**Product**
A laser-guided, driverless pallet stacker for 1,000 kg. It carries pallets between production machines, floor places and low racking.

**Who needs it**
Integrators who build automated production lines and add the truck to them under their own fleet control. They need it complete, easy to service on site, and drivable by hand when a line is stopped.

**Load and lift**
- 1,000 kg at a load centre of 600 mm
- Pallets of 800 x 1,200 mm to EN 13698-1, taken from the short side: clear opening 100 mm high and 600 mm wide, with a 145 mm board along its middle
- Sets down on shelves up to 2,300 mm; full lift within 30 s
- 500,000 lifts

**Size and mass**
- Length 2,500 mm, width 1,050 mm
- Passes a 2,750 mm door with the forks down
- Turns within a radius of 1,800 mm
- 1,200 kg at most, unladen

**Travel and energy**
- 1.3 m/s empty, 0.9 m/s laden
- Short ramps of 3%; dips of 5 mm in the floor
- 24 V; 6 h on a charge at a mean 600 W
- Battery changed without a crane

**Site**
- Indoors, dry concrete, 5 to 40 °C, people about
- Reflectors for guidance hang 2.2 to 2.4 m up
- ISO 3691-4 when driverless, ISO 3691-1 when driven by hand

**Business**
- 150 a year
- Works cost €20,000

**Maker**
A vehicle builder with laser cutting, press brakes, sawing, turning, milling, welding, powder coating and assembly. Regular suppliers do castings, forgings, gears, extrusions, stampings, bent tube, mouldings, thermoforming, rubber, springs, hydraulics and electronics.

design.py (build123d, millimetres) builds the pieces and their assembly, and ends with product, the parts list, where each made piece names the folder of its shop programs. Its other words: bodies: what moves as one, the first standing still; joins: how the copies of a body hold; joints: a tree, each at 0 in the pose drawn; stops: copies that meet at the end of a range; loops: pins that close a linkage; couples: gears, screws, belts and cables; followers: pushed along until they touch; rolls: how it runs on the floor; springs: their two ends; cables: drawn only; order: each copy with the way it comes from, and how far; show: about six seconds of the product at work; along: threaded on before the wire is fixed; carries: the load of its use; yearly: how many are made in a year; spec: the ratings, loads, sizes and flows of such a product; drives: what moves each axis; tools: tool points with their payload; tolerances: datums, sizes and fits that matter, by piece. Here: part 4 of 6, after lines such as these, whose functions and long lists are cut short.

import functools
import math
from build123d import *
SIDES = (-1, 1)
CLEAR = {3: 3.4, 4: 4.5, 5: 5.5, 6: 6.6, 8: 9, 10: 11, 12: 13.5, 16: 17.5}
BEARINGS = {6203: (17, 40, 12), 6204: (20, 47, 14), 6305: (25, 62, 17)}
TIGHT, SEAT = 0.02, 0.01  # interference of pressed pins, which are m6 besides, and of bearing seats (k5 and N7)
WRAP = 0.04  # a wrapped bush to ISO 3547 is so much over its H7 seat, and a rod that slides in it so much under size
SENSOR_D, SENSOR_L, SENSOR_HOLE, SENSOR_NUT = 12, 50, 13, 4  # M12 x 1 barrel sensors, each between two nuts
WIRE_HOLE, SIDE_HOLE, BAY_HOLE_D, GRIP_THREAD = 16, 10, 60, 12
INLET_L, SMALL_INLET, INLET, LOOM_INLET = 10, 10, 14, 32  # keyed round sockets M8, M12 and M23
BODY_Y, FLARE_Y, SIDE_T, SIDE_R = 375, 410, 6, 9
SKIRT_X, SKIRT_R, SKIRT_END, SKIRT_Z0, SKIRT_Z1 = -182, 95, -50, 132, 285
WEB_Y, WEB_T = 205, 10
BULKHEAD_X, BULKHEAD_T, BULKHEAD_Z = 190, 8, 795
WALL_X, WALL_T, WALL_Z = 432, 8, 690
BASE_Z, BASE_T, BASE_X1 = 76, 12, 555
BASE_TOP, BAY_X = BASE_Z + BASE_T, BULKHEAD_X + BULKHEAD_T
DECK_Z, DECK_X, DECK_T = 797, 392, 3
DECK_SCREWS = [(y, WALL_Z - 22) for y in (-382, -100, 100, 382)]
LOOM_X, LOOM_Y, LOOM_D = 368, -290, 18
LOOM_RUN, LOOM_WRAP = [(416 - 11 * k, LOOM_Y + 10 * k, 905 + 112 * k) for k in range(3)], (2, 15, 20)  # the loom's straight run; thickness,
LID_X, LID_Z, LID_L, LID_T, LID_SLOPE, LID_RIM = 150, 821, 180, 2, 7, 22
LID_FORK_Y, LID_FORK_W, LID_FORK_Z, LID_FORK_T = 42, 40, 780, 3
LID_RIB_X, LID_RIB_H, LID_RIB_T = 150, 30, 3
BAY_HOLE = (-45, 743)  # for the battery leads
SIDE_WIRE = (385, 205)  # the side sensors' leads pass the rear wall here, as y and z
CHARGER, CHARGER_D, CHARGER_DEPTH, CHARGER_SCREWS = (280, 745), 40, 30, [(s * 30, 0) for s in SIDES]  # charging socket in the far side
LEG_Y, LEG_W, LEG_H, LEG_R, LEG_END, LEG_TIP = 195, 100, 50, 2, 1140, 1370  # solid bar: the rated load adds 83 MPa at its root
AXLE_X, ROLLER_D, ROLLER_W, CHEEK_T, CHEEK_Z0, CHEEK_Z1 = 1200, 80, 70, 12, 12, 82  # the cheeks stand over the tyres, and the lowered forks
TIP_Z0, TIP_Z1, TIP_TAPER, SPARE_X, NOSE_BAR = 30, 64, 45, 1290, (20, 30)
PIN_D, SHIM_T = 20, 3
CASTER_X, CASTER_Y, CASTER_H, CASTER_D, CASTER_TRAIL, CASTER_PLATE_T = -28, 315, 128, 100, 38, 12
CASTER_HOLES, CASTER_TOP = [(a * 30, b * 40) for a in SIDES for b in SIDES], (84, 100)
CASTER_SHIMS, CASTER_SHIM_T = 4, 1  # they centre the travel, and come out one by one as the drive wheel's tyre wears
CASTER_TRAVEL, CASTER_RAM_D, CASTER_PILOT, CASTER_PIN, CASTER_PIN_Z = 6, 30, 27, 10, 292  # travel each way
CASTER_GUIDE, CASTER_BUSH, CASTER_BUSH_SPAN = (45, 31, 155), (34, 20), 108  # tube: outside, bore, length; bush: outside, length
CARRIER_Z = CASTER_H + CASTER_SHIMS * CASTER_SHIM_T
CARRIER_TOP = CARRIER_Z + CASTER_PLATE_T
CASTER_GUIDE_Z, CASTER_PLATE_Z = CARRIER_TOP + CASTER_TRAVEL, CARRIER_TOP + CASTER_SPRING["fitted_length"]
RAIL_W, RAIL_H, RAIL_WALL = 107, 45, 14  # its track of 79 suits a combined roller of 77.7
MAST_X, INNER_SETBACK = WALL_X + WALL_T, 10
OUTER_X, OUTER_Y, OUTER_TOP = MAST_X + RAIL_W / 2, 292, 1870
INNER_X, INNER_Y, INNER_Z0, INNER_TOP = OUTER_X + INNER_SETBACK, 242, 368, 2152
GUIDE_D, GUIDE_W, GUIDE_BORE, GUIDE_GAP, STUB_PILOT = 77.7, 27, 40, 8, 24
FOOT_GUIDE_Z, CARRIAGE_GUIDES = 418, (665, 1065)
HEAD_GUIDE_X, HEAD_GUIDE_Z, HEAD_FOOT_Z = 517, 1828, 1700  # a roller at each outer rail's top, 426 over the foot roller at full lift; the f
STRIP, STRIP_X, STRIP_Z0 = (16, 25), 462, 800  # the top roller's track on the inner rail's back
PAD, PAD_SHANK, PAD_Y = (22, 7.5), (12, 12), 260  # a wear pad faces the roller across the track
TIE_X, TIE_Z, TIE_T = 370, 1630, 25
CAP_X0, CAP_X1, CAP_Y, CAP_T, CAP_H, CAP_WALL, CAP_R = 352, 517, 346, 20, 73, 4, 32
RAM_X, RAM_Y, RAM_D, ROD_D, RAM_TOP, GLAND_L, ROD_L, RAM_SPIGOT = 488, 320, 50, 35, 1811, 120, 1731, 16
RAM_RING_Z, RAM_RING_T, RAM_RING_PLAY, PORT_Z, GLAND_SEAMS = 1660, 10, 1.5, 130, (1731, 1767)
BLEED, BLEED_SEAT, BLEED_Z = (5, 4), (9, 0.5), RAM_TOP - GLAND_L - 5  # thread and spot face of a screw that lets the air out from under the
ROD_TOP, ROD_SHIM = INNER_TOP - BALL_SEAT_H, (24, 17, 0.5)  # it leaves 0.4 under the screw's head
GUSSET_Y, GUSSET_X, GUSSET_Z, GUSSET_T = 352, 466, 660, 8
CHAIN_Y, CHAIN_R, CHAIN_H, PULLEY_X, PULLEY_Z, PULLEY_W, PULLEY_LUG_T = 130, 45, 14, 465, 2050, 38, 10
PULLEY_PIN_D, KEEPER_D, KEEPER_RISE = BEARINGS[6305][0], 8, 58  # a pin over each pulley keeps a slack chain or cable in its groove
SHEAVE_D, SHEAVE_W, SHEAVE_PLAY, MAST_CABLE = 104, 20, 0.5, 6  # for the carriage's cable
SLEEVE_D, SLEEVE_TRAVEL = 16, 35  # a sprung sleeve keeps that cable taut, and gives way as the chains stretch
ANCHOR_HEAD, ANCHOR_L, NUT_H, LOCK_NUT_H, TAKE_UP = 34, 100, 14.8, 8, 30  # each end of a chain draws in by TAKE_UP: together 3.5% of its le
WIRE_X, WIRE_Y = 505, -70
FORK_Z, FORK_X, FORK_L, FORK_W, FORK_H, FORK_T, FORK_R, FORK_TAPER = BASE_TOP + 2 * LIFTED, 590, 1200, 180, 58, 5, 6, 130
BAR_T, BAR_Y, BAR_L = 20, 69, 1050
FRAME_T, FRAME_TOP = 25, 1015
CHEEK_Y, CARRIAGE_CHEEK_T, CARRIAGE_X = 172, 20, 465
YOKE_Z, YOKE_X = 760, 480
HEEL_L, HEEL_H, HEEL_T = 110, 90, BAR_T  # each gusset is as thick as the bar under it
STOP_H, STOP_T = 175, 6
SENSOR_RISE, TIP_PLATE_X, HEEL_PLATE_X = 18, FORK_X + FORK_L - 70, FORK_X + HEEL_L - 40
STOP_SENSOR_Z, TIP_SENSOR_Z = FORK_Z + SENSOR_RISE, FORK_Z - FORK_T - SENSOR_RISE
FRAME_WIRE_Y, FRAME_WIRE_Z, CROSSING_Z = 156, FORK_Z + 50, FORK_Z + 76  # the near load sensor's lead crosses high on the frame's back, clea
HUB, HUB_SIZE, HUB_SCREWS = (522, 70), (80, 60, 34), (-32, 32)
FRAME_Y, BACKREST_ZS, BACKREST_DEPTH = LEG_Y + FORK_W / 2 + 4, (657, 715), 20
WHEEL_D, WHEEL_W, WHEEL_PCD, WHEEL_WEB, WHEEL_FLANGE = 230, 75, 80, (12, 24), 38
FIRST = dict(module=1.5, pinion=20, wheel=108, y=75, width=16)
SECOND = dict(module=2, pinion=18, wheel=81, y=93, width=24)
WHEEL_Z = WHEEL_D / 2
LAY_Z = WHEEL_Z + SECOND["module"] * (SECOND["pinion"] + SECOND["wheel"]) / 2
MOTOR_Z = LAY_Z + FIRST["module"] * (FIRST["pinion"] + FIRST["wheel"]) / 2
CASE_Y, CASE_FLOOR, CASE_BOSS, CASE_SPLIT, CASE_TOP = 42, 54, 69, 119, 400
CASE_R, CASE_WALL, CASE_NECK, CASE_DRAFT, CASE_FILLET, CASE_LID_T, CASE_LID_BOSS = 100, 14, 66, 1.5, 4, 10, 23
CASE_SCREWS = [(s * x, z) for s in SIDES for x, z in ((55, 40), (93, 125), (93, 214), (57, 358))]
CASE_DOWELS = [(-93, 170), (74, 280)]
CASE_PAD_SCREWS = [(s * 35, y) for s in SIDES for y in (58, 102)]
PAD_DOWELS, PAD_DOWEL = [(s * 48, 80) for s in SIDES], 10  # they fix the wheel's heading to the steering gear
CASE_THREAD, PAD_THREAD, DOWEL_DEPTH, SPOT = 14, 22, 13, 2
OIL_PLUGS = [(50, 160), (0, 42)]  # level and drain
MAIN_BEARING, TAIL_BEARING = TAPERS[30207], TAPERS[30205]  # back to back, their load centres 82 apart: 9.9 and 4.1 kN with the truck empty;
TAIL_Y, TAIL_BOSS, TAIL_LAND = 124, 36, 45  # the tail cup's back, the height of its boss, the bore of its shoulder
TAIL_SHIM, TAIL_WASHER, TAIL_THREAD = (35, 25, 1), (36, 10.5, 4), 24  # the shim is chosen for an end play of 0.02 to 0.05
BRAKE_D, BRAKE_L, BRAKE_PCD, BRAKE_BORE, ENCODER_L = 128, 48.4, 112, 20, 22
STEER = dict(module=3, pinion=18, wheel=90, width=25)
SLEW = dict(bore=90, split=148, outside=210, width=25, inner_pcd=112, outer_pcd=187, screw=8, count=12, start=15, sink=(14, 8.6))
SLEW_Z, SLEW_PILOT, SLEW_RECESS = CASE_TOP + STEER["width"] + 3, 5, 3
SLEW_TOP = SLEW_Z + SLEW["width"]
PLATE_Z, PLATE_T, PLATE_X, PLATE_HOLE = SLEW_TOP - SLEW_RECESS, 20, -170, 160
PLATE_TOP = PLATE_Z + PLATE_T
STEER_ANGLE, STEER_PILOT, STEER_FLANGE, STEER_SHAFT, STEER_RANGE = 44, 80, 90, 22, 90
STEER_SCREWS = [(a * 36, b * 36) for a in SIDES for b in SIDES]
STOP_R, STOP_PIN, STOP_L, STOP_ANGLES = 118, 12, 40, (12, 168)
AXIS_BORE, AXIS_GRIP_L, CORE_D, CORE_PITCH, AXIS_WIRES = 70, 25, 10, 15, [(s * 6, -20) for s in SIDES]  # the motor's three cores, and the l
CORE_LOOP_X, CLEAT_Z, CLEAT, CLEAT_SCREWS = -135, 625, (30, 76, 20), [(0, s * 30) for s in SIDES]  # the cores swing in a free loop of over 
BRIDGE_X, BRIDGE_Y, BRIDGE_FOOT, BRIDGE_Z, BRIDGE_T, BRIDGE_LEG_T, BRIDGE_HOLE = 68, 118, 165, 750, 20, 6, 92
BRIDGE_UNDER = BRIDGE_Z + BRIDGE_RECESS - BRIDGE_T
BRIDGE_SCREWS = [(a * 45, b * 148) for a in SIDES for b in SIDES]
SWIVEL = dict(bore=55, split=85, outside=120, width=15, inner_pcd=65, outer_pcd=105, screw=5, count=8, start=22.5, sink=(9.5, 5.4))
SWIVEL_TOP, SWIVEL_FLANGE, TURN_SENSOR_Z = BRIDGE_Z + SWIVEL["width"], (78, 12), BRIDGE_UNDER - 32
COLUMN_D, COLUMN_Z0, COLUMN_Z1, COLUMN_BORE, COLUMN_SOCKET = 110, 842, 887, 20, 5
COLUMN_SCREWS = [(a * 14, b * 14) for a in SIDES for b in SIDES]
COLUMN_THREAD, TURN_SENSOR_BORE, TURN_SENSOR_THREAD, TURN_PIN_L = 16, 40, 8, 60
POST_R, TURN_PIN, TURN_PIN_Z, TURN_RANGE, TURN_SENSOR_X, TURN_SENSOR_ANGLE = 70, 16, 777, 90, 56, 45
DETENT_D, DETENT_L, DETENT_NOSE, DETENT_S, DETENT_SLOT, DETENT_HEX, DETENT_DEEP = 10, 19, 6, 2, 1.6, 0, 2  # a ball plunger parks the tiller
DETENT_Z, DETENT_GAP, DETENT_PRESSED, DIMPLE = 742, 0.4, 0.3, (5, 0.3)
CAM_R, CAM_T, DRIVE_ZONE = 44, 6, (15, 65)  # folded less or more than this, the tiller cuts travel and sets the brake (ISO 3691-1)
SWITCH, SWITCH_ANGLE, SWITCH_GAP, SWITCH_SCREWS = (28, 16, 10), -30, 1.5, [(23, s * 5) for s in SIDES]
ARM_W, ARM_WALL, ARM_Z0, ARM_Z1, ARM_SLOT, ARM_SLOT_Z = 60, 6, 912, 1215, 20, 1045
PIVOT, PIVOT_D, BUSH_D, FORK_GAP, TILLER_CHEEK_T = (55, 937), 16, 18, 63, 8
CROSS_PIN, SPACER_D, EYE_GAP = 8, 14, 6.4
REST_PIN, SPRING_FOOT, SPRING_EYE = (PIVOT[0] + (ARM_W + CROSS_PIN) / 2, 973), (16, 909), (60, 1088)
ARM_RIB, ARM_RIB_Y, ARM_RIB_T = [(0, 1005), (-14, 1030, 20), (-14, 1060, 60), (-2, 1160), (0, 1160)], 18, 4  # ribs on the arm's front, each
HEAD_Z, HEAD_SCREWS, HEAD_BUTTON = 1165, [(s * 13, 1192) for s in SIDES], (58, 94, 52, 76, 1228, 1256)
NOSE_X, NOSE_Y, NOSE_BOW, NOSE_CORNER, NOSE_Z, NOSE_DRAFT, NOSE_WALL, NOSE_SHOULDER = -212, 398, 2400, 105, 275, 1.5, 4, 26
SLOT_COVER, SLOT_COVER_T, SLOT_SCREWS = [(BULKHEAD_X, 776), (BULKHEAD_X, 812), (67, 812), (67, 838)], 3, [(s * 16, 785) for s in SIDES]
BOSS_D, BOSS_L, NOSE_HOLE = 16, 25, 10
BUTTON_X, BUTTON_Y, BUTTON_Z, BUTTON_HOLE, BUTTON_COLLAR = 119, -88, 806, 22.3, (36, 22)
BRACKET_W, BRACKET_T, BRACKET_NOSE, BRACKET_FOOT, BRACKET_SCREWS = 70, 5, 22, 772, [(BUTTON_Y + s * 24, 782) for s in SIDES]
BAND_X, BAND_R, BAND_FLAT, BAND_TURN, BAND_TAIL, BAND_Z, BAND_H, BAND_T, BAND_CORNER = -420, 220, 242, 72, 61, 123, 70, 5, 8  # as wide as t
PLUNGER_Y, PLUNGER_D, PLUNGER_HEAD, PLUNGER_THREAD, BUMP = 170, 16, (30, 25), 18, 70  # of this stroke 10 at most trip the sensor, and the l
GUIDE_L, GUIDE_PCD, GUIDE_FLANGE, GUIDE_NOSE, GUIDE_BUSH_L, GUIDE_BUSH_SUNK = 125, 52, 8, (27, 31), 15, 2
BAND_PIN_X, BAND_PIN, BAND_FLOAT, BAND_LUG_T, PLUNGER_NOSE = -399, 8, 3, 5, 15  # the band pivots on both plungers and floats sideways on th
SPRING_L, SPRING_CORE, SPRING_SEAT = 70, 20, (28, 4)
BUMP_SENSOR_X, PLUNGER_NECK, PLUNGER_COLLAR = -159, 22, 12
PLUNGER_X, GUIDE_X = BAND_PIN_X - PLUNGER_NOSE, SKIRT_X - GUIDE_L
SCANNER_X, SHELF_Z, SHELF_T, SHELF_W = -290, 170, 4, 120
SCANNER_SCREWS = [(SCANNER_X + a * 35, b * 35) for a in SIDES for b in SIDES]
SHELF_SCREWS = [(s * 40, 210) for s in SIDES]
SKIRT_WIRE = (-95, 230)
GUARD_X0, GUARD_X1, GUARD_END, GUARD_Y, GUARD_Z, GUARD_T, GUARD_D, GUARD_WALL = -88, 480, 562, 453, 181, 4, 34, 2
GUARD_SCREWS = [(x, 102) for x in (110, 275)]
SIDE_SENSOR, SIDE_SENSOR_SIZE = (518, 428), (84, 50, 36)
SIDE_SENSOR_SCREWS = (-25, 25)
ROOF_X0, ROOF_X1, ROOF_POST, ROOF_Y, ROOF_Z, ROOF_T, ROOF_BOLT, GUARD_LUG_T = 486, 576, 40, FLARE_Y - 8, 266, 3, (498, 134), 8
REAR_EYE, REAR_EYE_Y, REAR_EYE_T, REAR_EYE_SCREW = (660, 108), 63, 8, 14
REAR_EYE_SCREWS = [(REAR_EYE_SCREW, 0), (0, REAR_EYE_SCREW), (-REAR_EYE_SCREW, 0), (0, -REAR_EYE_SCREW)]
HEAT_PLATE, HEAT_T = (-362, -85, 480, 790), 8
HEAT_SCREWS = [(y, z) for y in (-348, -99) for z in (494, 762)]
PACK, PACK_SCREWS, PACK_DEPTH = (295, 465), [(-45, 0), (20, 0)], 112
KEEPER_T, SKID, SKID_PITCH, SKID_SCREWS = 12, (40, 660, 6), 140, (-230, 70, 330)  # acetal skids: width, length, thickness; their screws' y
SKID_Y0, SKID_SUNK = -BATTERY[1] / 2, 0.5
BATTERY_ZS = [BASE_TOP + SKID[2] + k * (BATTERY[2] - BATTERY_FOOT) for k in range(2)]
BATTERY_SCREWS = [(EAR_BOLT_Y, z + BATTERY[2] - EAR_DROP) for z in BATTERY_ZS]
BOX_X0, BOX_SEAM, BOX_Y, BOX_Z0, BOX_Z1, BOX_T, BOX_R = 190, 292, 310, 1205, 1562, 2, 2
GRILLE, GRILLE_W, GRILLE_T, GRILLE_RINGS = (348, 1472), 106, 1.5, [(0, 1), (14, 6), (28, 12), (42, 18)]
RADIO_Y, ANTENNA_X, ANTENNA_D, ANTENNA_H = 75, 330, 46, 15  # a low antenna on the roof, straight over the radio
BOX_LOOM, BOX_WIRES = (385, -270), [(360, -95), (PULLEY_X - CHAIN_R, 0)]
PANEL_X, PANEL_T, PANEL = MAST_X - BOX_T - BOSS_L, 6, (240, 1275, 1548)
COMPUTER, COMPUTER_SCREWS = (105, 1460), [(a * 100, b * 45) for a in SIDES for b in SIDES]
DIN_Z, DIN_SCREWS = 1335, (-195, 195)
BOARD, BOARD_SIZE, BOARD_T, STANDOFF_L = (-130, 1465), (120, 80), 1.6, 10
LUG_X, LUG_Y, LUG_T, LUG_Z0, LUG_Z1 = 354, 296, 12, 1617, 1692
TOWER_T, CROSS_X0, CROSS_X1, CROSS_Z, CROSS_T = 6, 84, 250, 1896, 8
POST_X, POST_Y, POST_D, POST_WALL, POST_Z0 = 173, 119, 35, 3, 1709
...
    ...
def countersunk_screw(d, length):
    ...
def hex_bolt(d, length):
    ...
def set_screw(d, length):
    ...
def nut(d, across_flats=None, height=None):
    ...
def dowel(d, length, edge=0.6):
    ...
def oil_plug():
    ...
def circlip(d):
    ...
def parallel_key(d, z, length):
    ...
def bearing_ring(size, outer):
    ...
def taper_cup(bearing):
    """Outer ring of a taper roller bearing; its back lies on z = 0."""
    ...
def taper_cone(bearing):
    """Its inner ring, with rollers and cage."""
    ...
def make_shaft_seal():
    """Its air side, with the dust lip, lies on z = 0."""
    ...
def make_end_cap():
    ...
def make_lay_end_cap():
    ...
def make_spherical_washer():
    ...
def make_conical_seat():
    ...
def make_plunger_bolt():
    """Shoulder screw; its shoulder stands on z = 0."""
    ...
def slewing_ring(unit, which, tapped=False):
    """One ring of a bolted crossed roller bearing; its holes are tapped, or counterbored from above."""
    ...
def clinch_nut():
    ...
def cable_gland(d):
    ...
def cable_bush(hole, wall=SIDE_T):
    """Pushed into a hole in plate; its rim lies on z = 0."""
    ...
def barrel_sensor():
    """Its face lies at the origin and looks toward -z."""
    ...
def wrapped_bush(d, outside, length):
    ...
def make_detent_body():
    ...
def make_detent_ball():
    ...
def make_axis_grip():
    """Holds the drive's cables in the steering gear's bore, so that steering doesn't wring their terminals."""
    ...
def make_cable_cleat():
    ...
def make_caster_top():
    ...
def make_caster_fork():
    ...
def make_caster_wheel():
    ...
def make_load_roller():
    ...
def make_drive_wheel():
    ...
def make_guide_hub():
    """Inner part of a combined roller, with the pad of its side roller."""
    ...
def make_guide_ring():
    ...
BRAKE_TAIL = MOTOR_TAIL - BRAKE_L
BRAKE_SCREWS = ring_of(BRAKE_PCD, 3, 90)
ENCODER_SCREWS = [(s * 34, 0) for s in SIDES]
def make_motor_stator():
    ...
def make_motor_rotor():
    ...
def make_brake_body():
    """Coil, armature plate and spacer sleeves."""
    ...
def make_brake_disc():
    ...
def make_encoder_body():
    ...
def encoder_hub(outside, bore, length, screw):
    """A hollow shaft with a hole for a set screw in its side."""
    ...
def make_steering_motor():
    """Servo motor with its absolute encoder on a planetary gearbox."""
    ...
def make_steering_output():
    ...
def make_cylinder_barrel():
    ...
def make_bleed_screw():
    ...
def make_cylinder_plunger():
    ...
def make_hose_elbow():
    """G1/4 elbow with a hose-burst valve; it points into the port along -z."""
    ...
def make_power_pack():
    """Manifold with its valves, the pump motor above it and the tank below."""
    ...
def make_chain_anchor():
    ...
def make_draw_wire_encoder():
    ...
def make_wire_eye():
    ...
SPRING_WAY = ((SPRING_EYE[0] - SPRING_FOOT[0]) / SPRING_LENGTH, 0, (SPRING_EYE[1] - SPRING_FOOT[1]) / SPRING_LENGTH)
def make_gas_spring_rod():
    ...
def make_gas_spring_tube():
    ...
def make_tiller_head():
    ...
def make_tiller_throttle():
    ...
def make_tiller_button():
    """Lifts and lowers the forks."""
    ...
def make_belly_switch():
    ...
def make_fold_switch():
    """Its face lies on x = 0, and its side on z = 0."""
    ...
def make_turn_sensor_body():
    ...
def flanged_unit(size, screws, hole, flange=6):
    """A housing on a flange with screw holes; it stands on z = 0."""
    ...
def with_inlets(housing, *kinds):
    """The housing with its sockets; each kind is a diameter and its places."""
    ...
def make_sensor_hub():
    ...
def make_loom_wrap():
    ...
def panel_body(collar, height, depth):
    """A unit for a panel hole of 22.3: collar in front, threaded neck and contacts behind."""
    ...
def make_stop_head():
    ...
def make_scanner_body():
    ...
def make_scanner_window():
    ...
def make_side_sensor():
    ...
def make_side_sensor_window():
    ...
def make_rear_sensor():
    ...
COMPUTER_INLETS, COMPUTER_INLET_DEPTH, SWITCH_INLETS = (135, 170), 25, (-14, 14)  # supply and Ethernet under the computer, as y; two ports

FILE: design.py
def make_computer():
    with BuildPart() as computer:
        add(flanged_unit((220, 120, 55), COMPUTER_SCREWS, 4, 3))
        with Locations((0, 0, 55)):
            with GridLocations(12, 0, 13, 1):
                Box(6, 120, 10, align=DOWN, mode=Mode.SUBTRACT)
    return with_inlets(computer.part, (INLET, [at((COMPUTER[0] - y, -60, COMPUTER_INLET_DEPTH), (0, -1, 0)) for y in COMPUTER_INLETS]))


def make_mounting_rail():
    """Top-hat rail 35 x 7.5."""
    with BuildPart() as rail:
        extrude(Plane.YZ * outline(mirrored([(13.5, 0), (13.5, 6.5), (17.5, 6.5), (17.5, 7.5), (12.5, 7.5), (12.5, 1)])), DIN_SCREWS[1] + 10, both=True)
        with Locations(*[(u, 0) for u in DIN_SCREWS]):
            Hole(CLEAR[4] / 2)
    return rail.part


RAIL_UNITS = {"terminals": (-140, 100, 62), "safety": (-54, 68, 115), "converter": (10, 55, 90), "radio": (RADIO_Y, 40, 85)}  # y, width, depth
RAIL_NOSE = 26  # half the height of a unit's front


def rail_unit(name):
    _, wide, deep = RAIL_UNITS[name]
    with BuildPart() as unit:
        extrude(Plane.YZ * outline(mirrored([(17.5, 7.5), (17.5, 6.5), (16.9, 6.5), (17.5, 4), (45, 4), (45, deep - 22), (RAIL_NOSE, deep - 22), (RAIL_NOSE, deep)])), wide / 2, both=True)
    return unit.part


def make_network_switch():
    return with_inlets(rail_unit("radio"), (INLET, [(0, v, RAIL_UNITS["radio"][2]) for v in SWITCH_INLETS]), (SMALL_INLET, [at((0, RAIL_NOSE, PANEL_FACE - ANTENNA_X), (0, 1, 0))]))


@functools.cache
def make_standoff():
    with BuildPart() as standoff:
        extrude(hexagon(5.5), STANDOFF_L)
        Cylinder(1.5, 6, align=DOWN)
        with Locations((0, 0, STANDOFF_L)):
            Cylinder(1.5, 7, align=DOWN, mode=Mode.SUBTRACT)
    return standoff.part


def make_steel_bin():
    """The load: a framed steel bin on four feet, with a drop flap in its near side."""
    half, bar, (foot, drop) = BIN_W / 2, BIN_BAR, BIN_FOOT
    columns = [(bar, BIN_L / 2 - bar / 2), (BIN_L / 2 + bar / 2, BIN_L - bar)]
    flap = BIN_RAIL + bar
    with BuildPart() as box:
        add(block(0, BIN_L, -half, half, 0, BIN_H))
        add(block(bar, BIN_L - bar, bar - half, half - bar, bar, BIN_H), mode=Mode.SUBTRACT)
        for (u0, u1), s in [(c, s) for c in columns for s in SIDES]:
            wall = sorted((s * half, s * (half - bar + 3)))
            add(block(u0, u1, *wall, bar, BIN_RAIL), mode=Mode.SUBTRACT)
            add(block(max(u0, 2 * bar), min(u1, BIN_L - 2 * bar), *wall, flap + bar, BIN_H - bar - 4), mode=Mode.SUBTRACT)
            add(block(*sorted((BIN_L / 2 + s * BIN_L / 2, BIN_L / 2 + s * (BIN_L / 2 - bar + 3))), u0 - half, u1 - half, bar, BIN_H - bar), mode=Mode.SUBTRACT)
        with BuildSketch(Plane.XZ.offset(half)):  # the gap round the flap
            add(span(bar, BIN_L - bar, flap - 2, BIN_H - bar))
            add(span(bar + 4, BIN_L - bar - 4, flap + 2, BIN_H), mode=Mode.SUBTRACT)
        extrude(amount=-20, mode=Mode.SUBTRACT)
        for s in SIDES:
            with Locations(at((BIN_L / 2 + s * 200, -half - 2, flap - 4), (1, 0, 0))):
                Cylinder(9, 96)  # hinge
            with Locations(at((BIN_L / 2 + s * 275, bar - half - 10, 475), (1, 0, 0))):
                Cylinder(8, 110)  # bolt
            add(block(BIN_L / 2 + s * 285 - 5, BIN_L / 2 + s * 285 + 5, bar - half - 24, bar - half - 2, 425, 490))
            for x in (0, BIN_L - foot):
                add(block(x, x + foot, *sorted((s * half, s * (half - foot))), -drop, 0))
    return box.part


# ---------------------------------------------------------------- places

X, Y, Z = (1, 0, 0), (0, 1, 0), (0, 0, 1)
NX, NY, NZ = (-1, 0, 0), (0, -1, 0), (0, 0, -1)


def on_axle(z, turn=0):
    """For the drive's shafts: z along the product's y, and x upward."""
    return at((0, 0, z), Y, Z) * Rot(0, 0, turn)


WHEEL_AXLE, LAY_AXLE, MOTOR_AXLE = on_axle(WHEEL_Z), on_axle(LAY_Z, 180 / SECOND["pinion"]), on_axle(MOTOR_Z, 180 / FIRST["pinion"])
MOTOR_PLACE, CASE_PLACE = at((0, 0, MOTOR_Z), Y, X), at((0, CASE_SPLIT, 0), Y, NX)
STEER_AXLE = Pos(*STEER_AT) * Rot(0, 0, STEER_ANGLE + 180 / STEER["pinion"])
GUIDE_SEATS = [*[((OUTER_X, s * INNER_Y, FOOT_GUIDE_Z), s) for s in SIDES], *[((HEAD_GUIDE_X, s * (OUTER_Y - RAIL_WALL), HEAD_GUIDE_Z), -s) for s in SIDES],
               *[((INNER_X, s * (CHEEK_Y + CARRIAGE_CHEEK_T), z), s) for s in SIDES for z in CARRIAGE_GUIDES]]  # the stub's shoulder, and the way it points
GUIDE_PLACES = [at(point, (0, s, 0)) for point, s in GUIDE_SEATS]
ROLLER_PLACES = [at((AXLE_X, s * LEG_Y, ROLLER_D / 2), Y, X) for s in SIDES]
PULLEY_PLACES, SHEAVE_PLACE = [at((PULLEY_X, s * CHAIN_Y, PULLEY_Z), (0, s, 0), X) for s in SIDES], at((PULLEY_X, 0, PULLEY_Z), Y, X)
CASTER_AXES = [Pos(CASTER_X, s * CASTER_Y) for s in SIDES]
CASTER_PLACES = [axis * Pos(0, 0, CASTER_H) for axis in CASTER_AXES]
GUIDE_TUBES = [at((SKIRT_X, s * PLUNGER_Y, BAND_Z), NX, (0, -s, 0)) for s in SIDES]
PLUNGER_PLACES = [at((PLUNGER_X, s * PLUNGER_Y, BAND_Z), X, Z) for s in SIDES]
BAND_LUG_ZS = (BAND_Z - SPRING_CORE / 2 - 0.3 - BAND_LUG_T, BAND_Z + SPRING_CORE / 2 + 0.3)
DETENT_X = -SWIVEL_FLANGE[0] / 2 - DETENT_GAP
BALL_X = DETENT_X + DETENT_S - DETENT_NOSE / 2 - DETENT_PRESSED
SWITCH_PLACE, CLEAT_PLACE = on_side(-FORK_GAP / 2) * SWITCH_SEAT, on_side(-BRIDGE_Y) * Pos(0, CLEAT_Z)
CHARGER_PLACE, BUTTON_PLACE = at((CHARGER[0], BODY_Y, CHARGER[1]), Y, X), Pos(BUTTON_X, BUTTON_Y, BUTTON_Z)
DOOR_PLACES = [on_side(y) * tab for y, tab in zip((BODY_Y, BODY_Y, FLARE_Y, FLARE_Y), DOOR_TABS)]  # on its outer face; z points inward
MAIN_PLACE, TAIL_PLACE = WHEEL_AXLE * at((0, 0, MAIN_SEAT), NZ), WHEEL_AXLE * Pos(0, 0, TAIL_Y)
ANCHORS = [(PULLEY_X - CHAIN_R, s * CHAIN_Y, TIE_Z) for s in SIDES] + [(PULLEY_X + CHAIN_R, s * CHAIN_Y, YOKE_Z) for s in SIDES]
COLLAR_PLACES = [at((POST_X, s * POST_Y, z), NZ, X) for z in (CROSS_Z, PLATFORM_Z) for s in SIDES]
GRILLE_PLACES = [at((GRILLE[0], s * BOX_Y, GRILLE[1]), (0, s, 0), X) for s in SIDES]
TILLER_PLACE, SPRING_PLACE = Pos(PIVOT[0], 0, PIVOT[1]), at((SPRING_FOOT[0], 0, SPRING_FOOT[1]), SPRING_WAY, (SPRING_WAY[2], 0, -SPRING_WAY[0]))
HEAT_X, PANEL_FACE = BULKHEAD_X - HEAT_T, PANEL_X - PANEL_T
LOOM_GLANDS = [(Pos(LOOM_X, LOOM_Y, DECK_Z), DECK_T), (at((*BOX_LOOM, BOX_Z0), NZ), BOX_T)]
LID_PLACE = Pos(LID_X, 0, LID_Z) * Rot(0, LID_SLOPE, 0)
CABLE_GRIPS = [(PULLEY_X - CHAIN_R, 0, TIE_Z + TIE_T), (PULLEY_X + CHAIN_R, 0, SLEEVE_TOP)]
SHIM = SHIM_T - 0.5
SENSOR_SEATS = [*[(at((s * STOP_R, 0, PLATE_Z), Z, Y), PLATE_T, 7) for s in SIDES], *[(at((BUMP_SENSOR_X, s * WEB_Y, BAND_Z), (0, s, 0)), WEB_T, 18) for s in SIDES],
                *[(at((x + STOP_T, s * LEG_Y, z), NX, Y), STOP_T, 15) for x, z in ((HEEL_PLATE_X, STOP_SENSOR_Z), (TIP_PLATE_X, TIP_SENSOR_Z)) for s in SIDES]]  # plate's face, its thickness, how far the sensor stands out
SENSOR_PLACES = [place * Pos(0, 0, -proud) for place, _, proud in SENSOR_SEATS]
SENSOR_NUTS = [place * Pos(0, 0, z) for place, wall, _ in SENSOR_SEATS for z in (wall, -SENSOR_NUT)]


def facing_front(x, y, z):
    return at((x, y, z), NX, NY)


if __name__ == "__main__":
    sensor, shim, bush = barrel_sensor(), sleeve(28, 20.2, SHIM), wrapped_bush(PLUNGER_D, BUSH_D, GUIDE_BUSH_L)
    assembly = Compound(children=[
        Pos(0, 0, BASE_Z) * make_base_plate(),  # Base plate-1
        *[Pos(BAY_X, s * LEG_Y, BASE_Z - LEG_H / 2) * make_leg() for s in SIDES],  # Leg
        *[on_side(s * LEG_Y + y) * make_leg_cheek() for s in SIDES for y in (CHEEK_T - LEG_W / 2, LEG_W / 2)],  # Leg cheek
        *[on_side(s * LEG_Y + LEG_W / 2 - CHEEK_T) * Pos(LEG_TIP - 2 - NOSE_BAR[0] / 2, (TIP_Z0 + TIP_Z1) / 2) * make_leg_nose() for s in SIDES],  # Leg nose
        *[at((0, 0, BASE_Z - LEG_H * (s > 0)), (0, 0, s), X) * make_foot_block() for s in SIDES],  # Foot block
        on_front(BULKHEAD_X) * make_bulkhead(),  # Bulkhead-1
        on_front(WALL_X) * make_rear_wall(),  # Rear wall-1
        make_near_side_plate(),  # Near side plate-1
        make_far_side_plate(),  # Far side plate-1
        *[place * Pos(0, 0, SIDE_T) * make_door_tab() for place in DOOR_PLACES],  # Door tab
        make_battery_door(),  # Battery door-1
        *[place * at((0, 0, 0), NZ) * button_screw(6, 12) for place in DOOR_PLACES],  # Door screw
        *[Pos(0, 0, z - KEEPER_T / 2) * make_battery_keeper() for _, z in BATTERY_SCREWS],  # Battery keeper
        *[Pos(x, 0, BASE_TOP) * make_battery_skid() for x in SKID_XS],  # Battery skid
        *[Pos(x, y, BATTERY_ZS[0] - SKID_SUNK) * countersunk_screw(5, 12) for x in SKID_XS for y in SKID_SCREWS],  # Skid screw
        make_front_skirt(),  # Front skirt-1
        *[place * make_web() for place in both_sides(WEB_Y, WEB_T)],  # Web
        *[at((CASTER_X, s * CASTER_Y, CASTER_PLATE_Z + CASTER_PLATE_T * (s < 0)), (0, 0, s), X) * make_caster_plate() for s in SIDES],  # Caster plate
        *[axis * Pos(0, 0, CASTER_GUIDE_Z) * make_caster_guide() for axis in CASTER_AXES],  # Caster guide
        *[place * make_guard_lug() for place in both_sides(ROOF_Y - ROOF_T - GUARD_LUG_T, GUARD_LUG_T)],  # Guard lug
        Pos(0, 0, PLATE_Z) * make_drive_plate(),  # Drive plate-1
        *[place * make_boss() for place in nose_screw_places(NOSE_WALL + BOSS_L)],  # Cover boss
        on_side(REAR_EYE_Y + REAR_EYE_T) * make_sensor_arm(),  # Sensor arm-1
        Pos(OUTER_X, -OUTER_Y, BASE_TOP) * make_near_outer_rail(),  # Near outer rail-1
        Pos(OUTER_X, OUTER_Y, BASE_TOP) * make_far_outer_rail(),  # Far outer rail-1
        Pos(OUTER_X, -OUTER_Y, HEAD_FOOT_Z) * make_near_rail_head(),  # Near rail head-1
        Pos(OUTER_X, OUTER_Y, HEAD_FOOT_Z) * make_far_rail_head(),  # Far rail head-1
        *[at((MAST_X + RAIL_WALL, s * PAD_Y, HEAD_GUIDE_Z), X) * make_wear_pad() for s in SIDES],  # Wear pad
        Pos(0, 0, TIE_Z) * make_top_tie(),  # Top tie-1
        *[place * make_tower_lug() for place in both_sides(LUG_Y, LUG_T)],  # Tower lug
        *[at((RAM_X, s * RAM_Y, RAM_RING_Z), Z, (s, 0, 0)) * make_cylinder_ring() for s in SIDES],  # Cylinder ring
        *[place * make_mast_gusset() for place in both_sides(GUSSET_Y, GUSSET_T)],  # Mast gusset
        make_rear_deck(),  # Rear deck-1
        *[at((WALL_X + WALL_T, y, z), X) * button_screw(6, 20) for y, z in DECK_SCREWS],  # Deck screw
        *[facing_front(WALL_X - DECK_T, y, z) * clinch_nut() for y, z in DECK_SCREWS],  # Deck nut
        *[place * cable_gland(25) for place, _ in LOOM_GLANDS],  # Loom gland
        *[place * Pos(0, 0, -wall - 6) * nut(25, 32, 6) for place, wall in LOOM_GLANDS],  # Loom gland nut
        at(LOOM_RUN[0], Vector(LOOM_RUN[1]) - Vector(LOOM_RUN[0])) * Pos(0, 0, 1.5 * LOOM_WRAP[2]) * make_loom_wrap(),  # Loom wrap-1
        LID_PLACE * make_battery_lid(),  # Battery lid-1
        LID_PLACE * on_front(LID_RIB_X) * make_lid_rib(),  # Lid rib-1
        *[on_side(s * LID_FORK_Y + LID_FORK_T / 2) * make_lid_fork() for s in SIDES],  # Lid fork
        make_nose_cover(),  # Nose cover-1
        make_slot_cover(),  # Slot cover-1
        *[facing_front(BULKHEAD_X - SLOT_COVER_T, y, z) * cap_screw(6, 10) for y, z in SLOT_SCREWS],  # Slot cover screw
        *[place * button_screw(6, 20) for place in nose_screw_places(-1)],  # Cover screw
        *[place * turned([(4.5, -NOSE_WALL), (4.5, 0), (8, 0), (8, 1)], [(3.2, -NOSE_WALL), (3.2, 1)]) for place in nose_screw_places()],  # Cover sleeve
        at((SKIRT_X, *SKIRT_WIRE), NX) * cable_bush(WIRE_HOLE),  # Skirt bush-1

        *[at((MAST_X, s * SIDE_WIRE[0], SIDE_WIRE[1]), X) * cable_bush(SIDE_HOLE, WALL_T) for s in SIDES],  # Side bush
        facing_front(BULKHEAD_X, *BAY_HOLE) * cable_bush(BAY_HOLE_D, BULKHEAD_T),  # Bay bush-1
        *[facing_front(FORK_X - FRAME_T, s * FRAME_WIRE_Y, FRAME_WIRE_Z) * cable_bush(WIRE_HOLE, FRAME_T) for s in SIDES],  # Carriage bush
        Pos(*CROSS_WIRE, CROSS_Z + CROSS_T) * cable_bush(WIRE_HOLE, CROSS_T),  # Tower bush-1
        *[Pos(*point) * cable_gland(GRIP_THREAD) for point in CABLE_GRIPS],  # Mast gland
        make_button_bracket(),  # Button bracket-1
        *[at((BAY_X + BRACKET_T, y, z), X) * cap_screw(6, 12) for y, z in BRACKET_SCREWS],  # Button bracket screw
        BUTTON_PLACE * panel_body(*BUTTON_COLLAR, 48),  # Stop button body-1
        BUTTON_PLACE * Pos(0, 0, BUTTON_COLLAR[1]) * make_stop_head(),  # Stop button head-1
        BUTTON_PLACE * Pos(0, 0, -BRACKET_T - 6) * nut(22, 27, 6),  # Stop button nut-1
        *[axis * Pos(0, 0, CASTER_GUIDE_Z + z) * wrapped_bush(CASTER_RAM_D, *CASTER_BUSH) for axis in CASTER_AXES for z in (0, CASTER_BUSH_SPAN)],  # Caster bush
        *[axis * make_caster_ram() for axis in CASTER_AXES],  # Caster ram
        *[axis * Pos(0, 0, CARRIER_Z) * make_caster_carrier() for axis in CASTER_AXES],  # Caster carrier
        *[axis * Pos(0, 0, CARRIER_TOP) * make_caster_spring() for axis in CASTER_AXES],  # Caster spring
        *[axis * at((-CASTER_GUIDE[0] / 2, 0, CASTER_PIN_Z), X) * dowel(CASTER_PIN, CASTER_GUIDE[0], 1) for axis in CASTER_AXES],  # Caster pin
        *[place * Pos(0, 0, k * CASTER_SHIM_T) * make_caster_shim() for place in CASTER_PLACES for k in range(CASTER_SHIMS)],  # Caster shim
        *[place * make_caster_top() for place in CASTER_PLACES],  # Caster top
        *[place * make_caster_fork() for place in CASTER_PLACES],  # Caster fork
        *[place * at((-CASTER_TRAIL, 0, CASTER_D / 2 - CASTER_H), Y) * make_caster_wheel() for place in CASTER_PLACES],  # Caster wheel
        *[place * at((x, y, -4), NZ) * hex_bolt(8, 20) for place in CASTER_PLACES for x, y in CASTER_HOLES],  # Caster bolt
        *[place * Pos(0, 0, -ROLLER_W / 2) * make_load_roller() for place in ROLLER_PLACES],  # Load roller
        *[place * Pos(0, 0, z) * bearing_ring(6204, True) for place in ROLLER_PLACES for z in (-ROLLER_W / 2, ROLLER_W / 2 - BEARINGS[6204][2])],  # Roller bearing outer
        *[place * Pos(0, 0, z) * bearing_ring(6204, False) for place in ROLLER_PLACES for z in (-ROLLER_W / 2, ROLLER_W / 2 - BEARINGS[6204][2])],  # Roller bearing inner
        *[place * Pos(0, 0, BEARINGS[6204][2] - ROLLER_W / 2) * make_bearing_spacer() for place in ROLLER_PLACES],  # Bearing spacer
        *[place * Pos(0, 0, z) * shim for place in ROLLER_PLACES for z in (-ROLLER_W / 2 - SHIM, ROLLER_W / 2)],  # Roller washer
        *[place * Pos(0, 0, -LEG_W / 2) * make_roller_axle() for place in ROLLER_PLACES],  # Roller axle
        *[place * Pos(0, 0, LEG_W / 2 + 0.55) * circlip(PIN_D) for place in ROLLER_PLACES],  # Axle circlip
        Pos(INNER_X, -INNER_Y, INNER_Z0) * make_near_inner_rail(),  # Near inner rail-1
        Pos(INNER_X, INNER_Y, INNER_Z0) * make_far_inner_rail(),  # Far inner rail-1
        *[Pos(STRIP_X + STRIP[0] / 2, s * (INNER_Y + STRIP[1] / 2), STRIP_Z0) * make_guide_strip() for s in SIDES],  # Guide strip
        on_front(MAST_X + INNER_SETBACK) * make_low_tie(),  # Low tie-1
        Pos(0, 0, INNER_TOP) * make_cap_plate(),  # Cap plate-1
        Pos(0, 0, INNER_TOP + CAP_T - CAP_H) * make_cap_skirt(),  # Cap skirt-1
        *[Pos(PULLEY_X, y, PULLEY_Z) * place * make_pulley_lug() for y, gap in ((-CHAIN_Y, PULLEY_GAP), (CHAIN_Y, PULLEY_GAP), (0, SHEAVE_GAP)) for place in both_sides(gap / 2, PULLEY_LUG_T)],  # Pulley lug
        *[place * make_roller_stub() for place in GUIDE_PLACES],  # Roller stub
        *[place * Pos(0, 0, GUIDE_GAP) * make_guide_hub() for place in GUIDE_PLACES],  # Guide roller hub
        *[place * Pos(0, 0, GUIDE_GAP) * make_guide_ring() for place in GUIDE_PLACES],  # Guide roller ring
        *[place * Pos(0, 0, -PULLEY_W / 2) * make_chain_pulley() for place in PULLEY_PLACES],  # Chain pulley
        *[place * Pos(0, 0, z) * bearing_ring(6305, True) for place in PULLEY_PLACES for z in (-PULLEY_W / 2, PULLEY_W / 2 - PULLEY_SEAT_L)],  # Pulley bearing outer
        *[place * Pos(0, 0, z) * bearing_ring(6305, False) for place in PULLEY_PLACES for z in (-PULLEY_W / 2, PULLEY_W / 2 - PULLEY_SEAT_L)],  # Pulley bearing inner
        *[place * Pos(0, 0, -PULLEY_SPACER[2] / 2) * make_pulley_spacer() for place in PULLEY_PLACES],  # Pulley spacer
        *[place * Pos(0, 0, z) * sleeve(35, 25.2, SHIM) for place in PULLEY_PLACES for z in (-PULLEY_W / 2 - SHIM, PULLEY_W / 2)],  # Pulley washer
        *[place * Pos(0, 0, -PULLEY_GRIP / 2) * make_pulley_pin() for place in PULLEY_PLACES],  # Pulley pin
        SHEAVE_PLACE * Pos(0, 0, -SHEAVE_W / 2) * make_cable_sheave(),  # Cable sheave-1
        SHEAVE_PLACE * Pos(0, 0, -SHEAVE_GRIP / 2) * make_sheave_pin(),  # Sheave pin-1
        *[place * Pos(0, 0, grip / 2 + 0.55) * circlip(PULLEY_PIN_D) for place, grip in zip([*PULLEY_PLACES, SHEAVE_PLACE], (PULLEY_GRIP, PULLEY_GRIP, SHEAVE_GRIP))],  # Pulley circlip
        *[at((PULLEY_X, s * CHAIN_Y - 30, PULLEY_Z + KEEPER_RISE), Y) * dowel(KEEPER_D, 60) for s in SIDES],  # Chain keeper
        at((PULLEY_X, -20, PULLEY_Z + KEEPER_RISE), Y) * dowel(KEEPER_D, 40),  # Cable keeper-1
        *[Pos(RAM_X, s * RAM_Y) * make_cylinder_barrel() for s in SIDES],  # Lift cylinder barrel
        *[Pos(RAM_X, s * RAM_Y) * make_cylinder_plunger() for s in SIDES],  # Lift cylinder plunger
        *[at((RAM_X + RAM_D / 2 - BLEED_SEAT[1], s * RAM_Y, BLEED_Z), X) * make_bleed_screw() for s in SIDES],  # Bleed screw
        *[Pos(RAM_X, s * RAM_Y, ROD_TOP) * make_spherical_washer() for s in SIDES],  # Spherical washer
        *[Pos(RAM_X, s * RAM_Y, ROD_TOP) * make_conical_seat() for s in SIDES],  # Conical seat
        *[Pos(RAM_X, s * RAM_Y, INNER_TOP + CAP_T) * sleeve(*ROD_SHIM) for s in SIDES],  # Plunger shim
        *[Pos(RAM_X, s * RAM_Y, ROD_TOP) * make_plunger_bolt() for s in SIDES],  # Plunger bolt
        *[at((RAM_X, s * RAM_Y, BASE_Z), NZ) * sleeve(24, 8.4, 4) for s in SIDES],  # Cylinder washer
        *[at((RAM_X, s * RAM_Y, BASE_Z - 4), NZ) * cap_screw(8, 20) for s in SIDES],  # Cylinder screw
        *[at((RAM_X - RAM_D / 2 + 2, s * RAM_Y, PORT_Z), NX, Z) * make_hose_elbow() for s in SIDES],  # Hose elbow
        make_power_pack(),  # Power pack-1
        *[facing_front(BULKHEAD_X - PACK_DEPTH, y, z) * cap_screw(8, 120) for y, z in about(PACK, PACK_SCREWS)],  # Pack screw
        *[Pos(x, y, z + TIE_T + NUT_H + TAKE_UP) * make_chain_anchor() for x, y, z in ANCHORS],  # Chain anchor
        *[Pos(x, y, z + h) * nut(16) for x, y, z in ANCHORS for h in (TIE_T, -NUT_H)],  # Anchor nut
        *[Pos(x, y, z - NUT_H - LOCK_NUT_H) * nut(16, height=LOCK_NUT_H) for x, y, z in ANCHORS],  # Anchor lock nut
        Pos(PULLEY_X + CHAIN_R, 0) * make_cable_sleeve(),  # Cable sleeve-1
        Pos(PULLEY_X + CHAIN_R, 0, YOKE_Z - SPRING_L) * make_cable_spring(),  # Cable spring-1
        Pos(PULLEY_X + CHAIN_R, 0, YOKE_Z + TIE_T) * circlip(SLEEVE_D),  # Sleeve circlip-1
        Pos(WIRE_X, WIRE_Y, BASE_TOP) * make_draw_wire_encoder(),  # Height encoder-1
        *[Pos(x, y, BASE_TOP + 5) * cap_screw(6, 16) for x, y in WIRE_SCREWS],  # Height encoder screw
        at((WIRE_X, WIRE_Y, YOKE_Z), NZ) * make_wire_eye(),  # Wire end-1
        on_front(FORK_X - FRAME_T) * make_carriage_frame(),  # Carriage frame-1
        *[place * make_carriage_cheek() for place in both_sides(CHEEK_Y, CARRIAGE_CHEEK_T)],  # Carriage cheek
        Pos(0, 0, YOKE_Z) * make_chain_yoke(),  # Chain yoke-1
        *[Pos(FORK_X, s * LEG_Y, FORK_Z) * make_fork() for s in SIDES],  # Fork
        *[Pos(FORK_X, 0, FORK_Z - FORK_T) * on_side(s * LEG_Y + t * BAR_Y + BAR_T / 2) * make_fork_bar() for s in SIDES for t in SIDES],  # Fork bar
        *[at((x, s * LEG_Y, z), X, way) * make_sensor_plate() for x, z, way in ((TIP_PLATE_X, TIP_SENSOR_Z, Y), (HEEL_PLATE_X, STOP_SENSOR_Z, NY)) for s in SIDES],  # Sensor plate
        *[Pos(FORK_X, 0, FORK_Z) * on_side(s * LEG_Y + t * BAR_Y + HEEL_T / 2) * make_heel_gusset() for s in SIDES for t in SIDES],  # Heel gusset
        *[Pos(0, s * LEG_Y) * on_front(FORK_X + HEEL_L) * make_load_stop() for s in SIDES],  # Load stop
        *[at((FORK_X - FRAME_T / 2, s * FRAME_Y, z), (0, s, 0)) * hex_bolt(12, 16) for s in SIDES for z in BACKREST_ZS],  # Backrest bolt
        at((*HUB, YOKE_Z), NZ, Y) * make_sensor_hub(),  # Carriage sensor hub-1
        *[at((HUB[0], HUB[1] + y, YOKE_Z - 6), NZ) * cap_screw(6, 16) for y in HUB_SCREWS],  # Hub screw
        *[place * sensor for place in SENSOR_PLACES[:4]],  # Proximity sensor
        *[place * sensor for place in SENSOR_PLACES[4:6]],  # Load sensor
        *[place * sensor for place in SENSOR_PLACES[6:]],  # Fork tip sensor
        *[place * nut(SENSOR_D, 17, SENSOR_NUT) for place in SENSOR_NUTS],  # Sensor nut
        Pos(BIN_X, 0, FORK_Z) * make_steel_bin(),  # Steel bin-1
        CASE_PLACE * make_gear_case(),  # Gear case-1
        CASE_PLACE * make_gear_cover(),  # Gear cover-1
        *[CASE_PLACE * Pos(x, z, CASE_LID_T - SPOT) * cap_screw(6, 20) for x, z in CASE_SCREWS],  # Gear cover screw
        *[CASE_PLACE * Pos(x, z, -10) * dowel(6, 18) for x, z in CASE_DOWELS],  # Case dowel
        *[CASE_PLACE * Pos(x, z, CASE_LID_T - SPOT) * oil_plug() for x, z in OIL_PLUGS],  # Oil plug
        WHEEL_AXLE * make_wheel_shaft(),  # Wheel shaft-1
        WHEEL_AXLE * make_wheel_gear(),  # Wheel gear-1
        WHEEL_AXLE * parallel_key(*WHEEL_KEY),  # Wheel key-1
        WHEEL_AXLE * Pos(0, 0, CASE_Y) * make_shaft_seal(),  # Shaft seal-1
        MAIN_PLACE * taper_cup(MAIN_BEARING),  # Main bearing outer-1
        MAIN_PLACE * taper_cone(MAIN_BEARING),  # Main bearing inner-1
        TAIL_PLACE * taper_cup(TAIL_BEARING),  # Tail bearing outer-1
        TAIL_PLACE * taper_cone(TAIL_BEARING),  # Tail bearing inner-1
        WHEEL_AXLE * Pos(0, 0, HUB_END) * sleeve(*TAIL_SHIM),  # Tail shim-1
        WHEEL_AXLE * Pos(0, 0, TAIL_END) * sleeve(*TAIL_WASHER),  # Tail washer-1
        WHEEL_AXLE * Pos(0, 0, TAIL_END + TAIL_WASHER[2]) * hex_bolt(10, 25),  # Tail bolt-1
        WHEEL_AXLE * Pos(0, 0, CASE_SPLIT + TAIL_BOSS) * make_end_cap(),  # End cap-1
        WHEEL_AXLE * make_drive_wheel(),  # Drive wheel-1
        *[WHEEL_AXLE * at((u, v, WHEEL_WEB[0]), NZ) * cap_screw(10, 25) for u, v in ring_of(WHEEL_PCD, 5)],  # Wheel screw
        LAY_AXLE * make_lay_shaft(),  # Lay shaft-1
        LAY_AXLE * make_lay_gear(),  # Lay gear-1
        LAY_AXLE * parallel_key(*LAY_KEY),  # Lay key-1
        *[LAY_AXLE * Pos(0, 0, y) * bearing_ring(6203, True) for y in (CASE_BOSS - BEARINGS[6203][2], CASE_SPLIT)],  # Lay bearing outer
        *[LAY_AXLE * Pos(0, 0, y) * bearing_ring(6203, False) for y in (CASE_BOSS - BEARINGS[6203][2], CASE_SPLIT)],  # Lay bearing inner
        at((0, CASE_Y, LAY_Z), NY) * make_lay_end_cap(),  # Lay end cap-1
        MOTOR_PLACE * make_motor_stator(),  # Traction motor stator-1
        MOTOR_AXLE * make_motor_rotor(),  # Traction motor rotor-1
        *[MOTOR_PLACE * Pos(u, v, CASE_FLOOR - SPOT) * cap_screw(8, 25) for u, v in MOTOR_SCREWS],  # Motor screw
        MOTOR_AXLE * make_motor_pinion(),  # Motor pinion-1
        MOTOR_AXLE * parallel_key(*MOTOR_KEY),  # Motor key-1
        MOTOR_AXLE * Pos(0, 0, FIRST_END + 1) * sleeve(20, 5.3, 2),  # Motor pinion washer-1
        MOTOR_AXLE * Pos(0, 0, FIRST_END + 3) * cap_screw(5, 12),  # Motor pinion screw-1
        MOTOR_PLACE * make_brake_body(),  # Brake body-1
        MOTOR_AXLE * make_brake_disc(),  # Brake disc-1
        MOTOR_AXLE * parallel_key(*BRAKE_KEY),  # Brake key-1
        *[MOTOR_PLACE * at((u, v, BRAKE_TAIL), NZ) * cap_screw(6, 60) for u, v in BRAKE_SCREWS],  # Brake screw
        MOTOR_PLACE * make_encoder_body(),  # Motor encoder body-1
        MOTOR_AXLE * Pos(0, 0, BRAKE_TAIL - ENCODER_L - 8) * encoder_hub(24, 12, ENCODER_L + 6, 4),  # Motor encoder disc-1
        MOTOR_AXLE * at((12 - TIGHT / 2, 0, BRAKE_TAIL - ENCODER_L - 4), X) * set_screw(4, 6),  # Encoder set screw-1
        *[MOTOR_PLACE * at((u, v, BRAKE_TAIL - 3), NZ) * cap_screw(4, 10) for u, v in ENCODER_SCREWS],  # Encoder screw
        make_steering_gear(),  # Steering gear-1
        *[Pos(x, y, CASE_TOP + STEER["width"] - 11) * cap_screw(10, 30) for x, y in CASE_PAD_SCREWS],  # Case screw
        *[Pos(x, y, CASE_TOP - 12) * dowel(PAD_DOWEL, 24, 1) for x, y in PAD_DOWELS],  # Pad dowel
        Pos(0, 0, SLEW_Z + SLEW_PILOT - AXIS_GRIP_L) * make_axis_grip(),  # Axis cable grip-1
        Pos(0, 0, SLEW_Z) * slewing_ring(SLEW, "inner"),  # Slewing bearing inner-1
        at((0, 0, SLEW_TOP), NZ, X) * slewing_ring(SLEW, "outer"),  # Slewing bearing outer-1
        *[Pos(x, y, SLEW_TOP - SLEW["sink"][1]) * cap_screw(8, 30) for x, y in ring_holes(SLEW, "inner")],  # Inner ring screw
        *[at((x, y, SLEW_Z + SLEW["sink"][1]), NZ) * cap_screw(8, 30) for x, y in ring_holes(SLEW, "outer")],  # Outer ring screw
        *[Pos(*point) * dowel(STOP_PIN, STOP_L) for point in [(0, -STOP_R, PLATE_Z - 10 - STOP_L), *[(*polar(STOP_R, a), PLATE_TOP - STOP_L) for a in STOP_ANGLES]]],  # Steering stop pin
        Pos(*STEER_AT) * make_steering_motor(),  # Steering motor-1
        STEER_AXLE * make_steering_output(),  # Steering motor output-1
        STEER_AXLE * make_steering_pinion(),  # Steering pinion-1
        STEER_AXLE * parallel_key(*STEER_KEY),  # Steering key-1
        STEER_AXLE * Pos(0, 0, CASE_TOP - 1) * sleeve(30, 6.4, 2),  # Steering pinion washer-1
        STEER_AXLE * at((0, 0, CASE_TOP - 1), NZ) * cap_screw(6, 16),  # Steering pinion screw-1
        *[Pos(x, y, PLATE_TOP + 12) * cap_screw(6, 30) for x, y in about(STEER_AT, STEER_SCREWS)],  # Steering motor screw
        make_tiller_bridge(),  # Tiller bridge-1
        *[Rot(0, 0, turn) * make_bridge_leg() for turn in (180, 0)],  # Bridge leg
        *[Pos(x, y, PLATE_TOP + BRIDGE_LEG_T) * cap_screw(8, 20) for x, y in BRIDGE_SCREWS],  # Bridge screw
        CLEAT_PLACE * make_cable_cleat(),  # Cable cleat-1
        *[CLEAT_PLACE * Pos(u, v, CLEAT[2]) * cap_screw(6, 30) for u, v in CLEAT_SCREWS],  # Cleat screw
        at((DETENT_X, 0, DETENT_Z), X) * make_detent_body(),  # Detent body-1
        at((DETENT_X - DETENT_PRESSED, 0, DETENT_Z), X) * make_detent_ball(),  # Detent ball-1
        Pos(0, 0, BRIDGE_Z) * slewing_ring(SWIVEL, "inner", tapped=True),  # Tiller bearing inner-1
        Pos(0, 0, BRIDGE_Z) * slewing_ring(SWIVEL, "outer"),  # Tiller bearing outer-1
        *[at((x, y, BRIDGE_Z - SWIVEL_FLANGE[1]), NZ) * cap_screw(5, 20) for x, y in ring_holes(SWIVEL, "inner")],  # Tiller shaft screw
        *[Pos(x, y, SWIVEL_TOP - SWIVEL["sink"][1]) * cap_screw(5, 20) for x, y in ring_holes(SWIVEL, "outer")],  # Tiller bearing screw
        make_tiller_shaft(),  # Tiller shaft-1
        *[place * dowel(TURN_PIN, TURN_PIN_L, 1.6) for place in [at((COLUMN_BORE / 2 + 1, 0, TURN_PIN_Z), X), *[Pos(*polar(POST_R, s * TURN_STOP), TURN_PIN_Z + TURN_PIN / 2 - TURN_PIN_L) for s in SIDES]]],  # Tiller stop pin
        Rot(0, 0, TURN_SENSOR_ANGLE) * make_turn_sensor_body(),  # Tiller encoder body-1
        Pos(0, 0, TURN_SENSOR_Z) * encoder_hub(54, TURN_SENSOR_BORE, 30, 4),  # Tiller encoder ring-1
        at(((TURN_SENSOR_BORE - 0.05) / 2 + 6, 0, TURN_SENSOR_Z + 4), X) * set_screw(4, 6),  # Encoder set screw-2
        *[at((x, y, BRIDGE_UNDER - 4), NZ) * cap_screw(4, 10) for x, y in TURN_SENSOR_SCREWS],  # Tiller encoder screw
        make_tiller_column(),  # Tiller column-1
        *[Pos(x, y, COLUMN_Z1 - 9) * cap_screw(8, 45) for x, y in COLUMN_SCREWS],  # Column screw
        *[place * make_tiller_cheek() for place in both_sides(FORK_GAP / 2, TILLER_CHEEK_T)],  # Tiller cheek
        TILLER_PLACE * make_tiller_arm(),  # Tiller arm-1
        *[Pos(PIVOT[0] - ARM_W / 2, 0) * place * make_arm_rib() for place in both_sides(ARM_RIB_Y, ARM_RIB_T)],  # Arm rib
        TILLER_PLACE * on_side(CAM_T - ARM_W / 2) * make_tiller_cam(),  # Tiller cam-1
        SWITCH_PLACE * make_fold_switch(),  # Fold switch-1
        *[SWITCH_PLACE * Pos(u, v, TILLER_CHEEK_T) * cap_screw(3, 16) for u, v in SWITCH_SCREWS],  # Fold switch screw
        *[TILLER_PLACE * at((0, s * ARM_W / 2, 0), (0, s, 0)) * turned([((BUSH_D + WRAP) / 2, -11), ((BUSH_D + WRAP) / 2, 0), (12, 0), (12, 1)], [(PIVOT_D / 2 + 0.02, -11), (PIVOT_D / 2 + 0.02, 1)]) for s in SIDES],  # Tiller bush
        TILLER_PLACE * at((0, -TILLER_GRIP / 2, 0), Y) * make_tiller_pin(),  # Tiller pin-1
        TILLER_PLACE * at((0, TILLER_GRIP / 2 + 0.55, 0), Y) * circlip(PIVOT_D),  # Tiller circlip-1
        *[at((x, -40, z), Y) * dowel(CROSS_PIN, 80) for x, z in (REST_PIN, SPRING_FOOT)],  # Cheek pin
        at((SPRING_EYE[0], -ARM_W / 2, SPRING_EYE[1]), Y) * dowel(CROSS_PIN, ARM_W),  # Spring eye pin-1
        *[at((SPRING_FOOT[0], s * EYE_GAP / 2, SPRING_FOOT[1]), (0, s, 0)) * make_foot_spacer() for s in SIDES],  # Foot spacer
        *[at((SPRING_EYE[0], s * EYE_GAP / 2, SPRING_EYE[1]), (0, s, 0)) * make_eye_spacer() for s in SIDES],  # Eye spacer

        SPRING_PLACE * make_gas_spring_rod(),  # Gas spring rod-1
        SPRING_PLACE * make_gas_spring_tube(),  # Gas spring tube-1
        make_tiller_head(),  # Tiller head-1
        *[Pos(0, y) * make_tiller_throttle() for y in (-131, 0)],  # Tiller throttle
        *[Pos(0, y) * make_tiller_button() for y in (-HEAD_BUTTON[2] - HEAD_BUTTON[3], 0)],  # Tiller button
        make_belly_switch(),  # Belly switch-1
        *[facing_front(PIVOT[0] - ARM_W / 2 - 6, y, z) * button_screw(6, 12) for y, z in HEAD_SCREWS],  # Head screw
        Pos(0, 0, BAND_Z) * make_bumper_band(),  # Bumper band-1
        *[Pos(BAND_PIN_X, -PLUNGER_Y, z) * make_band_lug() for z in BAND_LUG_ZS],  # Band lug
        *[Pos(BAND_PIN_X, PLUNGER_Y, z) * make_slotted_band_lug() for z in BAND_LUG_ZS],  # Slotted band lug
        *[place * make_bumper_socket() for place in PLUNGER_PLACES],  # Bumper socket
        *[place * make_bumper_guide() for place in GUIDE_TUBES],  # Bumper guide
        *[place * Pos(0, 0, z) * bush for place in GUIDE_TUBES for z in (0, GUIDE_L - GUIDE_BUSH_L - GUIDE_BUSH_SUNK)],  # Guide bush
        *[place * Pos(u, v, GUIDE_FLANGE) * cap_screw(6, 16) for place in GUIDE_TUBES for u, v in ring_of(GUIDE_PCD, 3)],  # Guide screw
        *[place * make_bumper_plunger() for place in PLUNGER_PLACES],  # Bumper plunger
        *[place * Pos(0, 0, -SIDE_T - PLUNGER_HEAD[1]) * make_plunger_head() for place in GUIDE_TUBES],  # Plunger head
        *[place * at((0, 0, -SIDE_T - PLUNGER_HEAD[1]), NZ) * cap_screw(8, 40) for place in GUIDE_TUBES],  # Plunger head screw
        *[place * Pos(0, 0, GUIDE_L - GUIDE_NOSE[1]) * make_bumper_spring() for place in GUIDE_TUBES],  # Bumper spring
        *[Pos(BAND_PIN_X, s * PLUNGER_Y, BAND_Z - 16) * dowel(BAND_PIN, 32) for s in SIDES],  # Band pin
        make_scanner_shelf(),  # Scanner shelf-1
        *[facing_front(SKIRT_X - SHELF_T, y, z) * cap_screw(6, 10) for y, z in SHELF_SCREWS],  # Shelf screw
        Pos(SCANNER_X, 0) * make_scanner_body(),  # Safety scanner-1
        Pos(SCANNER_X, 0) * make_scanner_window(),  # Safety scanner window-1
        *[Pos(x, y, SHELF_Z) * cap_screw(5, 12) for x, y in SCANNER_SCREWS],  # Scanner screw
        make_near_guard_shelf(),  # Near guard shelf-1
        make_far_guard_shelf(),  # Far guard shelf-1
        *[at((GUARD_X0, s * GUARD_Y, GUARD_Z - GUARD_T - GUARD_D / 2), X) * make_guard_rail() for s in SIDES],  # Guard rail
        *[at((x, s * GUARD_Y, GUARD_Z - GUARD_T - GUARD_D / 2), way) * turned([(GUARD_D / 2 - 1.8, -12), (GUARD_D / 2 - 1.8, 0), (GUARD_D / 2 - 0.5, 0), (GUARD_D / 2 - 0.5, 5, 4)]) for s in SIDES for x, way in ((GUARD_X0, NX), (GUARD_X1, X))],  # Rail plug
        *[at((x, s * (BODY_Y + GUARD_T), z), (0, s, 0)) * hex_bolt(6, 10) for s in SIDES for x, z in GUARD_SCREWS],  # Guard bolt
        make_near_sensor_roof(),  # Near sensor roof-1
        make_far_sensor_roof(),  # Far sensor roof-1
        *[at((ROOF_BOLT[0], s * ROOF_Y, ROOF_BOLT[1]), (0, s, 0)) * hex_bolt(6, 10) for s in SIDES],  # Roof bolt
        *[Pos(SIDE_SENSOR[0], s * SIDE_SENSOR[1], GUARD_Z) * make_side_sensor() for s in SIDES],  # Side sensor
        *[Pos(SIDE_SENSOR[0], s * SIDE_SENSOR[1], GUARD_Z + SIDE_SENSOR_SIZE[2]) * make_side_sensor_window() for s in SIDES],  # Side sensor window
        *[at((SIDE_SENSOR[0] + u, s * SIDE_SENSOR[1], GUARD_Z - GUARD_T), NZ) * cap_screw(4, 10) for s in SIDES for u in SIDE_SENSOR_SCREWS],  # Side sensor screw
        at((REAR_EYE[0], REAR_EYE_Y + REAR_EYE_T, REAR_EYE[1]), Y, X) * make_rear_sensor(),  # Rear sensor-1
        *[at((x, REAR_EYE_Y, z), NY) * cap_screw(5, 16) for x, z in about(REAR_EYE, REAR_EYE_SCREWS)],  # Rear sensor screw
        on_front(HEAT_X) * make_heat_plate(),  # Heat plate-1
        *[facing_front(HEAT_X, y, z) * cap_screw(8, 16) for y, z in HEAT_SCREWS],  # Heat plate screw
